Hand-over after the visit to the bake-oven and robot builder.

Their customers still run 100 mm wafers, and the plastic carriers sag in the oven. They need an open metal wafer cassette that stores 25 wafers, carries them, bakes them and presents them to a robot. Expect 300 a year. Our cost to make it should stay under 250 euros, tooling included.

It must fit the following (SEMI M1 and E1; millimetres, heights from the stage, depths from the front face):
- Wafers: 100 across, 0.525 thick, one flat.
- Slots: every 4.76, the first centred at 14.53, each within 0.25. They are 7.92 to 11.18 deep, with floors 102.6 to 103.5 apart and 1.5 to 1.9 wide.
- Tool stage: an H-bar end, its crossbar 5.97 to 6.35 wide, centred at 53.98 within 0.25, underside no higher than 1.57.
- Robot blade: 2 thick, lifts 0.5, picks at room temperature.
- Mouth-to-mouth transfer: two pins on the left, 2.29 to 2.54 across and 3.05 to 3.81 proud; two holes on the right, 3.05 to 3.30. The pattern is 107.29 wide and 134.52 high, centred on the slots. Seated wafers lie at least 1.57 behind the front.
- Existing pick-up handle: four round fingers, 6 thick, lying crosswise and centred 9 behind the front, reaching 5 into the top and bottom of both sides.

The oven takes 135 wide, 130 deep and 160 high. Empty mass is 1.2 kg at most. It must stand a hand leaning on top (200 N) and a sideways push (100 N). It sees air or nitrogen up to 200 °C, and is washed in neutral detergent and deionised water, so it must drain.

Only wafer rims may be touched. Turned over, wafers must slide out by their own weight. Operators judge film colour at the middle of the top wafer from above. Worn parts must be changeable on site with a common key.

We have milling, turning, grinding, wire erosion, sheet metal and welding in house, and suppliers for castings, extrusions, mouldings, plating, anodising and hardware.

The designer's answer:

## What the wafers and the stage already fix

I set the slot floors 103.2 mm apart, which leaves 1.6 mm on each side of a wafer. Slots 8 mm deep then put the rib tips 87.2 mm apart. The top slot lies at 14.53 + 24 × 4.76 = 128.77 mm. The transfer pattern, centred on the slots, has its rows at 4.39 and 138.91 mm, so the walls are 142 mm high.

A fixed carrying handle needs about 30 mm for the fingers. Added to the height, width or depth, that exceeds the oven's limits. Notches for the existing handle are enough.

The loads:
- **Wafers:** 25 × 9.6 g = 0.24 kg.
- **Lean:** 200 N in the middle of the top.
- **Push:** 100 N at the top with the feet held. Over 131 mm between top plate and base, shared by four corners, this is 100 × 131 / 4 = 3.3 N m each.

## One frame, several ways to build it

| Choice | Options | Decision |
|---|---|---|
| Metal | Aluminium; stainless steel | Aluminium, about 1.0 kg. The same shape in stainless is 1.0 × 7.9 / 2.7 = 2.9 kg, over the 1.2 kg limit |
| Frame | Solid block; screwed plates | Plates. A block of 119.7 × 112 × 142 mm weighs 5.1 kg, most of it cut away, and its slots face each other inside a narrow gap. That works against the cost aim |
| Slotted walls | Extruded; milled | Milled. An extrusion this wide varies by several tenths, so slots held within 0.25 would need machining anyway |
| Joint | Walls on a base; base between walls | Base between walls. The walls' lower edges stand on the stage, so slot height depends on one piece |
| Rear stop | Closed slot ends; one rear bar; two strips | Two strips. Closed ends block a through cut, and one bar doesn't centre the wafer |

## Slots that touch only the rim

Each slot is 1.7 mm wide at its floor, with flanks sloping 6 degrees. The lower flank falls away under the wafer, so only the rim rests on it. At 10 degrees the opening would be 4.5 mm of the 4.76 mm pitch, leaving almost no rib. At 6 degrees it is 3.4 mm, and small chamfers leave rib tips about 1 mm wide.

At the wafer's widest point the slot is 2.0 mm high. That leaves 1.5 mm for the blade's 0.5 mm lift.

At the mouth a bevel, tapered ribs and flared slot ends steer the wafer in.

## Stopping a wafer without trapping it

The two stops stand with their noses 90.2 mm apart, narrower than the wafer. They centre it and set its depth. They stay 1.5 mm behind the rib tips, clear of the blade.

The contact lies 25 degrees round from the wafer's widest point, so the wafer sits in a wedge. It releases by weight only if friction stays below tan 25° = 0.47. With the flat against a stop, I estimate 16 degrees at worst, a limit of 0.29. A PTFE seal in the anodised coat should bring friction to 0.1 to 0.15, still to be tested.

Heating matters too. From 20 to 200 °C the noses spread by 90.2 × 23.6e-6 × 180 = 0.38 mm. A wafer baked mouth up sinks deeper and must ride back up on cooling.

Each stop lies in a channel across the ribs, held by three screws from outside. Under their heads 1.5 mm of wall remains: 1,300 / (π × 5.5 × 1.5) = 50 MPa in shear.

## Keeping two walls square and level

The milled edges of base and top plate set the 87.2 mm gap. M3 screws clamp them, three per base edge and two per top edge. At 0.8 N m each pulls about 0.8 / (0.2 × 0.003) = 1,300 N.

- At the top joint, 2 × 1,300 × 3 mm = 7.8 N m resists the 3.3 N m push.
- Behind the slot floors the wall is 5.6 mm thick. There 3.3 N m on 105 × 5.6 mm gives 6 MPa.
- In the base, 1.8 N m remains beside the outer drain holes. On about 39 × 4 mm it gives 17 MPa.

Screw clearance alone would let the crossbar shift after a strip-down. Two tenons per edge therefore sit in mortises with 0.16 mm total play, 0.08 once coated. They lie 0.5 mm below the screw row, so the base can't go in upside down. Its middle screw is 0.5 mm off centre, so it can't go in back to front.

## An open top and a low base

The top plate is 6 mm thick, leaving 1.5 mm of metal on either side of an M3 thread. A scallop 69 mm wide runs 12.5 mm past the wafer's centre and keeps it in view. The strip behind it is 36 mm wide: 200 × 87.2 / 4 = 4.4 N m gives 20 MPa.

The base is 6 mm thick at its threaded edges and 4 mm between them. This puts its middle 5.5 mm below the first wafer, room for the 2 mm blade. Two windows and three drain holes let water through. The holes stop above the crossbar and continue as 2 mm weeps, because 5 mm through holes would cut its front flank.

## Making 300 sets without dies

| Piece | Material | Process and what it asks |
|---|---|---|
| Two side plates | 6061-T6, hard anodised | Milled from plate. Slots are sawn right through with the plate tilted 6 degrees each way, then level to flatten the floor, so no form cutter is needed; both flanks are cut from the lower edge |
| Top plate | 6061-T6, hard anodised | Milled from both faces. Shoulder, tenons and threads of an edge are cut in one set-up |
| Base | 6061-T6, hard anodised | Milled from both faces. Windows have round corners; both crossbar flanks are cut from one zero |
| Two wafer stops | 6061-T6, hard anodised, PTFE sealed | Milled from flat bar, tapped from the back, nose edges rounded |
| Two transfer pins | 303 stainless steel | Turned from ground 2.5 mm bar, 8 mm long, with a groove for a set screw |

Bought parts are ten M3 × 16 screws, six M3 × 6 and two M2.5 × 4 set screws. The pins bottom in flat seats 4.6 mm deep, which sets them 3.4 mm proud. A set screw through the front flange reaches into each pin's groove, so the pin can't slide out even if heat slackens the screw. M2.5 leaves 1 mm of flange on either side of the thread; M3 would leave 0.75 mm.

## Assembly on a surface plate

1. Push the pins into the left plate until they bottom, and tighten their set screws.
2. Screw a stop into each side plate.
3. Set base and top plate into the left plate and fit their screws loosely.
4. Add the right plate and its screws.
5. Tighten everything with the frame standing on a surface plate.
6. Bake once at 200 °C and retighten cold. Aluminium grows more than stainless, and the first bake beds the joints.
7. Gauge slot heights and pass a master wafer through every slot.

## Check against the brief

- **Oven size:** met, 119.7 × 115.4 × 142 mm including pins.
- **Mass:** met, about 1.0 kg.
- **Slot heights:** met at room temperature; the drawing allows 0.2 mm at most.
- **Slot section:** met, 1.7 mm at the floor, floors 103.2 mm apart. The 8 mm depth has only 0.08 mm to spare, so the floors are placed to 0.08 mm.
- **Crossbar:** met, 6.15 mm wide at 53.98 mm, underside at 1.3 mm.
- **Robot blade:** met, 4.2 mm free between wafers, 5.5 mm below the first (3.5 mm over the base's raised edges) and 1.5 mm to lift.
- **Pins and holes:** met, 2.5 mm pins 3.4 mm proud, 3.2 mm holes, on the given pattern.
- **Wafer behind the front:** not assured, and to be tested on each frame. It is 2.0 mm at drawn sizes, but errors of 0.1 mm in channel depth and stop height can add up to 0.4 mm, and the stops have 0.2 mm of play in their channels. 2.0 - 0.4 - 0.2 = 1.4 mm is under the 1.57 mm limit, so the channels must move back about 0.5 mm.
- **Handle:** met, notches 6.5 mm wide and 6 mm deep.
- **Lean and push:** met as assembled, at most 20 MPa in the sections above, where 6061-T6 yields at about 240 MPa, and 7.8 against 3.3 N m at the top joint. The screws' added stress at 200 °C is still to be worked out. Screw tension after repeated bakes is to be tested.
- **200 °C:** wear of the coat and softening of the aluminium over many bakes are to be tested.
- **Rim contact and view of the top wafer:** met.
- **Sliding out by weight:** to be tested, with flats in every position and after a bake.
- **Draining:** slots and base drain, but the stop channels don't: their lower ends hold water 2 mm deep behind the base's raised edges and must get an outlet; drying of the 0.2 mm gaps beside the stops, and of the mortises, pin seats and screw holes, is to be tested.
- **Replacement:** met for plates and stops, with one 2.5 mm key, though a new plate calls for assembly steps 5 to 7 again, and we must ask whether customers have the surface plate and gauges; met for the pins, with a 1.3 mm key. Pressed into their blind seats, a worn pin would mean a new left plate, so set screws hold them; their grip after bakes is to be tested.
- **Cost:** not costed. Plates instead of a block, standard cutters, no dies and bought hardware serve it. Machining time, fixtures and anodising must be priced against the 250 euros before release.

Some weak spots stay open. Nothing closes the mouth, so tipping it forward spills the load; the buyer has yet to say whether carrying calls for a retainer. A wafer with its flat toward a stop seats up to 3.4 mm deeper and 1.5 mm off centre, so flats must be aligned before a robot picks; whether the customers can do that is also a question for the buyer. Acids, alkalis and plasma attack the coat, and the blind screw holes don't suit high vacuum.

design.py (build123d, millimetres) builds the pieces and their assembly, and ends with product, the parts list, where each made piece names the folder of its shop programs. Its other words: bodies: what moves as one, the first standing still; joins: how the copies of a body hold; order: each copy with the way it comes from, and how far; carries: the load of its use; yearly: how many are made in a year; spec: the ratings, loads, sizes and flows of such a product; tolerances: datums, sizes and fits that matter, by piece.

FILE: design.py
"""Hard anodised cassette for 25 wafers of 100 mm, standing on its H-bar end, mouth at y = 0."""
from math import radians, tan

from build123d import *


WIDTH, DEPTH, HEIGHT = 119.7, 112, 142
GAP = 87.2  # between the rib tips; the width of base and top plate over their shoulders
EDGE_BREAK = 0.3  # most edges that are broken or polished off are drawn sharp

# Side plates
SIDE_T, CORNER_R = 13.6, 0.8
FLANGE_T, FLANGE_L = (WIDTH - GAP) / 2, 4.5
NOTCH_W, NOTCH_DEPTH, NOTCH_Y = 6.5, 6, 9  # for a pick-up handle
BEVEL_W, BEVEL_ANGLE = 5.5, 41
BEVEL_L = BEVEL_W * tan(radians(BEVEL_ANGLE))

# Slots for SEMI M1 wafers of 100 mm, with SEMI E1 height, pitch and section; floors 103.2 apart
SLOTS, PITCH, FIRST_SLOT = 25, 4.76, 14.53
STACK_Z = FIRST_SLOT + (SLOTS - 1) * PITCH / 2
SLOT_DEPTH, FLOOR_W, FLANK_ANGLE = 8, 1.7, 6
OPENING_W = FLOOR_W + 2 * SLOT_DEPTH * tan(radians(FLANK_ANGLE))
RIB_VEE = OPENING_W / 2 + 0.2  # depth of the square vee that chamfers the ribs on both sides of a slot
FLARE_W, FLARE_X, FLARE_DEPTH, FLARE_ANGLE = 3, 7.5, 2, 30  # round mouth of each slot
LEAD_X, LEAD_ANGLE = 7.8, 45  # root line of the vee that sharpens the ribs along the bevel

# SEMI E1 transfer pins and holes
PIN_SPAN_X, PIN_SPAN_Z = 107.29, 134.52
PIN_D, PIN_L, PIN_PROUD, PIN_END_R = 2.5, 8, 3.4, 0.5
PIN_PLAY = 0.1  # 0.06 once the seat is coated
PIN_NECK_D, PIN_NECK_L = 2, 2.2  # groove for the tip of a set screw
TRANSFER_HOLE_D = 3.2
PIN_SEAT_DEPTH = PIN_L - PIN_PROUD  # the seat's flat floor sets the pin's height
PIN_X = (PIN_SPAN_X - GAP) / 2
PIN_Z = [STACK_Z - PIN_SPAN_Z / 2, STACK_Z + PIN_SPAN_Z / 2]

# ISO 4026 M2.5 set screws, A2, hold the pins through the front flange, tightened to 0.2 N m
PIN_SCREW_D, PIN_SCREW_PITCH, PIN_SCREW_L, PIN_SCREW_TIP_D = 2.5, 0.45, 4, 1.5
PIN_SCREW_KEY_AF, PIN_SCREW_KEY_DEPTH = 1.3, 2
PIN_SCREW_Y, PIN_SCREW_THREAD = FLANGE_L / 2, 5

# Top plate
TOP_L, TOP_T, TOP_Y, TOP_Z = 82, 6, 59.5, 138
SCALLOP_R, SCALLOP_Y, HORN_CHAMFER = 34.5, -29.5, 2
TOP_SCREWS = [-31, 31]

# Base
BASE_L, BASE_T, BASE_Y, BASE_Z = 64, 6, 52, 7
RAIL_W, RAIL_H = 8, 2
WINDOW_L, WINDOW_W, WINDOW_R, WINDOW_PITCH = 49, 10, 2.2, 35
DRAIN_D, DRAIN_MOUTH_D = 5, 6
DRAINS = [-24, 0, 24]
DRAIN_DEPTH, WEEP_D, WEEP_Y = 3, 2, 1.3  # they end over the crossbar and weep between its flanks
BASE_SCREWS = [-28, -0.5, 28]  # the middle one is offset so that the base can't go in back to front
BAR_W, BAR_H, BAR_FROM_FRONT = 6.15, 2.7, 53.98  # crossbar of SEMI E1 width and place, 1.3 over the runners
BAR_Y = BAR_FROM_FRONT - BASE_Y

# Tenons on base and top plate locate both combs and the crossbar
MORTISE_L, MORTISE_W, MORTISE_DEPTH, TENON_H = 10, 3, 2.4, 2
TENON_PLAY = 0.16  # 0.08 once both are coated
TENON_L, TENON_W = MORTISE_L - TENON_PLAY, MORTISE_W - TENON_PLAY
TENON_Z = -0.5  # under the row of screws, so that the base can't go in upside down
BASE_TENONS, TOP_TENONS = [-13, 13], [-20, 20]
MORTISES = [(BASE_Y + y, BASE_Z + TENON_Z) for y in BASE_TENONS] + [(TOP_Y + y, TOP_Z + TENON_Z) for y in TOP_TENONS]

# Wafer stops: a seated wafer lies 2 behind the front face, in a wedge of 25 degrees a side (16 on its flat).
STOP_W, STOP_L, STOP_R, STOP_Y = 5, 120, 2, 74.5
STOP_H, CHANNEL_DEPTH, CHANNEL_L = 7.6, 9.1, 126
CHANNEL_W = STOP_W + 0.4  # room for the coat on both
STOP_SCREWS = [-45, 0, 45]

# ISO 4762 M3 screws, A2-70, tightened to 0.8 N m, and again once a first bake has bedded them
SCREW_D, SCREW_PITCH, HEAD_D, HEAD_H, KEY_AF, KEY_DEPTH = 3, 0.5, 5.5, 3, 2.5, 1.6
CLEARANCE_D, CBORE_D, CBORE_MOUTH_D, CBORE_DEPTH = 3.4, 6.2, 6.6, 3
CORE_D = SCREW_D - SCREW_PITCH  # drill points and the chamfers of tapped and pin holes are not drawn
FRAME_SCREW_L, FRAME_THREAD, FRAME_DRILL = 16, 7, 7.8
STOP_SCREW_L, STOP_THREAD, STOP_DRILL = 6, 5.75, 6.5
# (y, z) on both side plates
FRAME_PLACES = [(BASE_Y + y, BASE_Z) for y in BASE_SCREWS] + [(TOP_Y + y, TOP_Z) for y in TOP_SCREWS]
STOP_PLACES = [(STOP_Y, HEIGHT / 2 + z) for z in STOP_SCREWS]


def side_plate(front_hole_d, front_hole_depth):
    """Right-handed comb. Origin: where the rib tips' plane, the front face and the runner meet."""
    front = Plane.XZ.shift_origin((0, 0, STACK_Z))
    lead = Plane((LEAD_X, 0, STACK_Z), x_dir=(0, 0, 1), z_dir=(1, -tan(radians(LEAD_ANGLE)), 0))
    with BuildPart() as plate:
        # plate with its two handling notches
        with BuildSketch(Plane.YZ) as outline:
            Rectangle(DEPTH, HEIGHT, align=Align.MIN)
            with Locations((NOTCH_Y, 0), (NOTCH_Y, HEIGHT)):
                SlotOverall(2 * NOTCH_DEPTH, NOTCH_W, rotation=90, mode=Mode.SUBTRACT)
            rows = outline.vertices().group_by(Axis.Y)
            fillet(rows[0] + rows[-1], CORNER_R)
        extrude(amount=FLANGE_T)
        # outer face, set back behind the front flange
        with Locations((SIDE_T, FLANGE_L, 0)):
            Box(FLANGE_T, DEPTH, HEIGHT, align=Align.MIN, mode=Mode.SUBTRACT)
        chamfer(plate.faces().sort_by(Axis.X)[-1].edges(), EDGE_BREAK)
        # channel for the wafer stop
        with BuildSketch(Plane.YZ):
            with Locations((STOP_Y, HEIGHT / 2)):
                SlotOverall(CHANNEL_L, CHANNEL_W, rotation=90)
        extrude(amount=CHANNEL_DEPTH, mode=Mode.SUBTRACT)
        # mortises for base and top plate
        with BuildSketch(Plane.YZ):
            with Locations(*MORTISES):
                SlotOverall(MORTISE_L, MORTISE_W)
        extrude(amount=MORTISE_DEPTH, mode=Mode.SUBTRACT)
        chamfer(plate.faces().sort_by(Axis.X)[0].inner_wires().edges(), EDGE_BREAK)
        # bevel at the mouth
        with BuildSketch():
            Polygon((0, 0), (BEVEL_W, 0), (0, BEVEL_L), align=None)
        extrude(amount=HEIGHT, mode=Mode.SUBTRACT)
        # wafer slots
        with BuildSketch(front):
            with GridLocations(0, PITCH, 1, SLOTS):
                Trapezoid(OPENING_W, SLOT_DEPTH, 90 - FLANK_ANGLE, rotation=-90, align=(Align.CENTER, Align.MIN))
                Polygon((0, -RIB_VEE), (RIB_VEE, 0), (0, RIB_VEE), align=None)
        extrude(amount=-DEPTH, mode=Mode.SUBTRACT)
        # their flared mouths
        with BuildSketch(front):
            with GridLocations(0, PITCH, 1, SLOTS):
                SlotCenterToCenter(2 * FLARE_X, FLARE_W)
        extrude(amount=-FLARE_DEPTH, taper=FLARE_ANGLE, mode=Mode.SUBTRACT)
        # lead-in on the ribs
        with BuildSketch(lead):
            with GridLocations(PITCH, 0, SLOTS, 1):
                Polygon((0, 0), (PITCH, PITCH), (-PITCH, PITCH), align=None)
        extrude(amount=-2 * LEAD_X, mode=Mode.SUBTRACT)
        # screw holes, and holes for the transfer pins
        with Locations(Plane.YZ.offset(SIDE_T)), Locations(*FRAME_PLACES, *STOP_PLACES):
            CounterBoreHole(CLEARANCE_D / 2, CBORE_D / 2, CBORE_DEPTH)
            CounterSinkHole(CLEARANCE_D / 2, CBORE_MOUTH_D / 2, counter_sink_angle=90)
        with Locations(Plane.XZ), Locations(*[(PIN_X, z) for z in PIN_Z]):
            Hole(front_hole_d / 2, front_hole_depth)
    return plate.part


def make_right_side():
    return side_plate(TRANSFER_HOLE_D, NOTCH_Y)


def make_left_side():
    comb = side_plate(PIN_D + PIN_PLAY, PIN_SEAT_DEPTH)
    with BuildPart() as plate:
        add(comb)
        # tapped holes for the pins' set screws, open into the seats
        with Locations(Plane.YZ.offset(FLANGE_T)), Locations(*[(PIN_SCREW_Y, z) for z in PIN_Z]):
            Hole((PIN_SCREW_D - PIN_SCREW_PITCH) / 2, FLANGE_T - PIN_X)
            Hole(PIN_SCREW_D / 2, PIN_SCREW_THREAD)
    return mirror(plate.part, Plane.YZ)


def edge_places(ys):
    """Mouths of the tapped holes in both joint edges of base or top plate."""
    return [Plane((hand * GAP / 2, y, 0), z_dir=(hand, 0, 0)) for hand in (-1, 1) for y in ys]


def tenons(ys):
    with BuildPart() as row:
        with BuildSketch(Plane.YZ.offset(GAP / 2)):
            with Locations(*[(y, TENON_Z) for y in ys]):
                SlotOverall(TENON_L, TENON_W)
        extrude(amount=TENON_H)
        mirror(about=Plane.YZ)
    return row.part


def make_top_plate():
    with BuildPart() as plate:
        with BuildSketch() as outline:
            Rectangle(GAP, TOP_L)
            with Locations((0, SCALLOP_Y - TOP_L / 2)):
                SlotCenterToCenter(TOP_L, 2 * SCALLOP_R, rotation=90, mode=Mode.SUBTRACT)
            chamfer(outline.vertices().group_by(Axis.Y)[0].sort_by(Axis.X)[1:3], HORN_CHAMFER)
        extrude(amount=TOP_T / 2, both=True)
        chamfer(plate.faces().filter_by(Axis.Z).edges().sort_by(Axis.X)[2:-2], EDGE_BREAK)
        add(tenons(TOP_TENONS))
        with Locations(*edge_places(TOP_SCREWS)):
            Hole(CORE_D / 2, FRAME_DRILL)
            Hole(SCREW_D / 2, FRAME_THREAD)
    return plate.part


def make_base():
    with BuildPart() as base:
        # web between two raised rails
        with BuildSketch(Plane.XZ):
            Rectangle(GAP, BASE_T)
            with Locations((0, BASE_T - RAIL_H)):
                RectangleRounded(GAP - 2 * RAIL_W, BASE_T, RAIL_H, mode=Mode.SUBTRACT)
        extrude(amount=BASE_L / 2, both=True)
        # crossbar
        with Locations((0, BAR_Y, -(BASE_T + BAR_H) / 2)):
            Box(GAP, BAR_W, BAR_H)
        chamfer(base.edges().filter_by(Axis.X).group_by(Axis.Z)[0], EDGE_BREAK)
        # windows and drain holes
        with BuildSketch():
            with GridLocations(0, WINDOW_PITCH, 1, 2):
                RectangleRounded(WINDOW_L, WINDOW_W, WINDOW_R)
        extrude(amount=BASE_T, both=True, mode=Mode.SUBTRACT)
        with Locations(*[(x, 0, BASE_T / 2 - RAIL_H) for x in DRAINS]):
            CounterSinkHole(DRAIN_D / 2, DRAIN_MOUTH_D / 2, DRAIN_DEPTH, counter_sink_angle=90)
            with Locations((0, WEEP_Y)):
                Hole(WEEP_D / 2)
        # joint edges
        add(tenons(BASE_TENONS))
        with Locations(*edge_places(BASE_SCREWS)):
            Hole(CORE_D / 2, FRAME_DRILL)
            Hole(SCREW_D / 2, FRAME_THREAD)
    return base.part


def make_wafer_stop():
    """Origin: the middle of its back; the rounded nose points to -x."""
    with BuildPart() as stop:
        with BuildSketch() as section:
            Rectangle(STOP_H, STOP_W, align=(Align.MAX, Align.CENTER))
            fillet(section.vertices().group_by(Axis.X)[0], STOP_R)
        extrude(amount=STOP_L / 2, both=True)
        with Locations(Plane.YZ), Locations(*[(0, z) for z in STOP_SCREWS]):
            Hole(CORE_D / 2, STOP_DRILL)
            Hole(SCREW_D / 2, STOP_THREAD)
    return stop.part


def make_screw(length):
    with BuildPart() as screw:
        Cylinder(HEAD_D / 2, HEAD_H, align=(Align.CENTER, Align.CENTER, Align.MIN))
        Cylinder(SCREW_D / 2, length, align=(Align.CENTER, Align.CENTER, Align.MAX))
        rims = screw.edges().filter_by(GeomType.CIRCLE).sort_by(Axis.Z)
        chamfer([rims[0], rims[-1]], EDGE_BREAK)
        with BuildSketch(Plane.XY.offset(HEAD_H)):
            RegularPolygon(KEY_AF / 2, 6, major_radius=False)
        extrude(amount=-KEY_DEPTH, mode=Mode.SUBTRACT)
    return screw.part


def make_pin_screw():
    """Origin: the middle of its socket end; the tip points to -z."""
    with BuildPart() as screw:
        Cylinder(PIN_SCREW_D / 2, PIN_SCREW_L, align=(Align.CENTER, Align.CENTER, Align.MAX))
        rims = screw.edges().filter_by(GeomType.CIRCLE).sort_by(Axis.Z)
        chamfer([rims[0]], (PIN_SCREW_D - PIN_SCREW_TIP_D) / 2)
        with BuildSketch():
            RegularPolygon(PIN_SCREW_KEY_AF / 2, 6, major_radius=False)
        extrude(amount=-PIN_SCREW_KEY_DEPTH, mode=Mode.SUBTRACT)
    return screw.part


def make_transfer_pin():
    """Origin: the middle of its proud end."""
    with BuildPart() as pin:
        with BuildSketch(Plane.XZ) as half:
            Rectangle(PIN_D / 2, PIN_L, align=Align.MIN)
            fillet(half.vertices().group_by(Axis.X)[-1], PIN_END_R)
            with Locations((PIN_NECK_D / 2, PIN_PROUD + PIN_SCREW_Y)):
                Rectangle(PIN_D, PIN_NECK_L, align=(Align.MIN, Align.CENTER), mode=Mode.SUBTRACT)
        revolve()
    return pin.part


if __name__ == "__main__":
    stop, pin, pin_screw = make_wafer_stop(), make_transfer_pin(), make_pin_screw()
    pin_screw_x = (PIN_SPAN_X + PIN_NECK_D) / 2 + PIN_SCREW_L
    frame_screw, stop_screw = make_screw(FRAME_SCREW_L), make_screw(STOP_SCREW_L)
    stop_x, seat_x = GAP / 2 + CHANNEL_DEPTH, GAP / 2 + SIDE_T - CBORE_DEPTH

    def seats(places):
        return [Location((hand * seat_x, y, z), (0, hand * 90, 0)) for hand in (-1, 1) for y, z in places]

    assembly = Compound(children=[
        Location((-GAP / 2, 0, 0)) * make_left_side(),  # Left side plate-1
        Location((GAP / 2, 0, 0)) * make_right_side(),  # Right side plate-1
        Location((0, BASE_Y, BASE_Z)) * make_base(),  # H-bar base-1
        Location((0, TOP_Y, TOP_Z)) * make_top_plate(),  # Top plate-1
        Location((-stop_x, STOP_Y, HEIGHT / 2), (0, 0, 180)) * stop,  # Wafer stop-1
        Location((stop_x, STOP_Y, HEIGHT / 2)) * stop,  # Wafer stop-2
        *[Location((-PIN_SPAN_X / 2, -PIN_PROUD, z), (-90, 0, 0)) * pin for z in PIN_Z],  # Transfer pin
        *[Location((-pin_screw_x, PIN_SCREW_Y, z), (0, -90, 0)) * pin_screw for z in PIN_Z],  # Pin screw
        *[seat * frame_screw for seat in seats(FRAME_PLACES)],  # Frame screw
        *[seat * stop_screw for seat in seats(STOP_PLACES)],  # Stop screw
    ])


def copies(name, first, last):
    return [f"{name}-{n}" for n in range(first, last + 1)]


def side_tolerances(hand):
    """Transfer pattern, slot floors and mortises are placed from the inner face, the runner and the front face."""
    return {"general": "ISO 2768-fH",
            "datums": [[0, DEPTH - BASE_Z, BASE_Z], [hand * SIDE_T / 2, DEPTH / 2, 0], [hand * (FLANGE_T - 1), 0, HEIGHT / 3]],
            "features": [*[{"at": [hand * (PIN_X - PIN_D / 2), FLANGE_L / 2, z], "position": 0.1} for z in PIN_Z],
                         {"at": [hand * SLOT_DEPTH, DEPTH / 2, STACK_Z], "place": 0.08},
                         *[{"at": [hand * TENON_H / 2, y + MORTISE_L / 2, z], "size": "H9", "position": 0.04} for y, z in MORTISES]]}


def joint_tolerances(ys):
    """The shoulders set the span of the slots, the tenons their level."""
    return [*[{"at": [hand * GAP / 2, ys[-1] / 3, 0], "place": 0.05} for hand in (-1, 1)],
            *[{"at": [hand * (GAP + TENON_H) / 2, y + TENON_L / 2, TENON_Z], "size": "h9", "position": 0.04}
              for hand in (-1, 1) for y in ys]]


MATERIAL = "aluminium 6061-T6"
ANODISED = {"material": MATERIAL, "finish": "#a08a58 hard anodised aluminium"}
STAINLESS = {"material": "stainless steel 304", "finish": "stainless steel"}
LEFT, RIGHT, FRONT = [-1, 0, 0], [1, 0, 0], [0, -1, 0]

product = {
    "name": "Metal wafer cassette, 100 mm, 25 slots",
    "yearly": 300,
    "pieces": {
        "Left side plate": {"folder": "left_side", **ANODISED},
        "Right side plate": {"folder": "right_side", **ANODISED},
        "H-bar base": {"folder": "base", **ANODISED},
        "Top plate": {"folder": "top_plate", **ANODISED},
        "Wafer stop": {"folder": "wafer_stop", "material": MATERIAL, "finish": ANODISED["finish"] + ", PTFE sealed"},
        "Transfer pin": {"folder": "transfer_pin", "material": "stainless steel 303", "finish": "stainless steel"},
        "Pin screw": {"bought": f"ISO4026 M{PIN_SCREW_D}x{PIN_SCREW_L}", **STAINLESS},
        "Frame screw": {"bought": f"ISO4762 M{SCREW_D}x{FRAME_SCREW_L}", **STAINLESS},
        "Stop screw": {"bought": f"ISO4762 M{SCREW_D}x{STOP_SCREW_L}", **STAINLESS},
    },
    "bodies": {"frame": []},
    "joins": [],
    "order": [
        {"put": ["Left side plate-1"]},
        {"put": copies("Transfer pin", 1, 2), "from": FRONT, "travel": 15},
        {"put": copies("Pin screw", 1, 2), "from": LEFT, "travel": 15},
        {"put": ["Wafer stop-1"], "from": RIGHT, "travel": 20},
        {"put": copies("Stop screw", 1, 3), "from": LEFT, "travel": 20},
        {"put": ["H-bar base-1", "Top plate-1"], "from": RIGHT, "travel": 20},
        {"put": copies("Frame screw", 1, 5), "from": LEFT, "travel": 30},
        {"group": "right comb", "steps": [
            {"put": ["Right side plate-1"]},
            {"put": ["Wafer stop-2"], "from": LEFT, "travel": 20},
            {"put": copies("Stop screw", 4, 6), "from": RIGHT, "travel": 20}]},
        {"put": ["@right comb"], "from": RIGHT, "travel": 40},
        # all ten are tightened with the runners on a surface plate
        {"put": copies("Frame screw", 6, 10), "from": RIGHT, "travel": 30},
    ],
    "carries": [{"on": ["Left side plate-1", "Right side plate-1"], "newtons": 2.4}],  # 25 wafers
    "spec": {
        "size": [WIDTH, DEPTH + PIN_PROUD, HEIGHT],
        "grams": 1000,
        "wafer": 100,
        # a hand leaning on the top, and pushing a side
        "loads": [{"on": "Top plate-1", "newtons": 200, "way": [0, 0, -1]},
                  {"on": "Right side plate-1", "newtons": 100, "way": LEFT}],
        "range_c": [20, 200],
        "celsius": [20, 200],
        "mates": [["Left side plate-1", "wafer slots 100", [0, BASE_Y, STACK_Z], [0, 0, 1]],
                  ["Right side plate-1", "wafer slots 100", [0, BASE_Y, STACK_Z], [0, 0, 1]],
                  ["Left side plate-1", "SEMI E1 transfer pins"], ["Right side plate-1", "SEMI E1 transfer holes"],
                  ["H-bar base-1", "SEMI E1 H-bar"]],
    },
    "tolerances": {
        "Left side plate": side_tolerances(-1),
        "Right side plate": side_tolerances(1),
        "H-bar base": {"features": joint_tolerances(BASE_TENONS) + [
            {"at": [0, BAR_Y + side * BAR_W / 2, -(BASE_T + BAR_H) / 2], "place": 0.05} for side in (-1, 1)]},
        "Top plate": {"features": joint_tolerances(TOP_TENONS)},
        "Transfer pin": {"features": [{"at": [0, PIN_D / 2, PIN_PROUD / 2], "size": "h9"}]},
    },
}
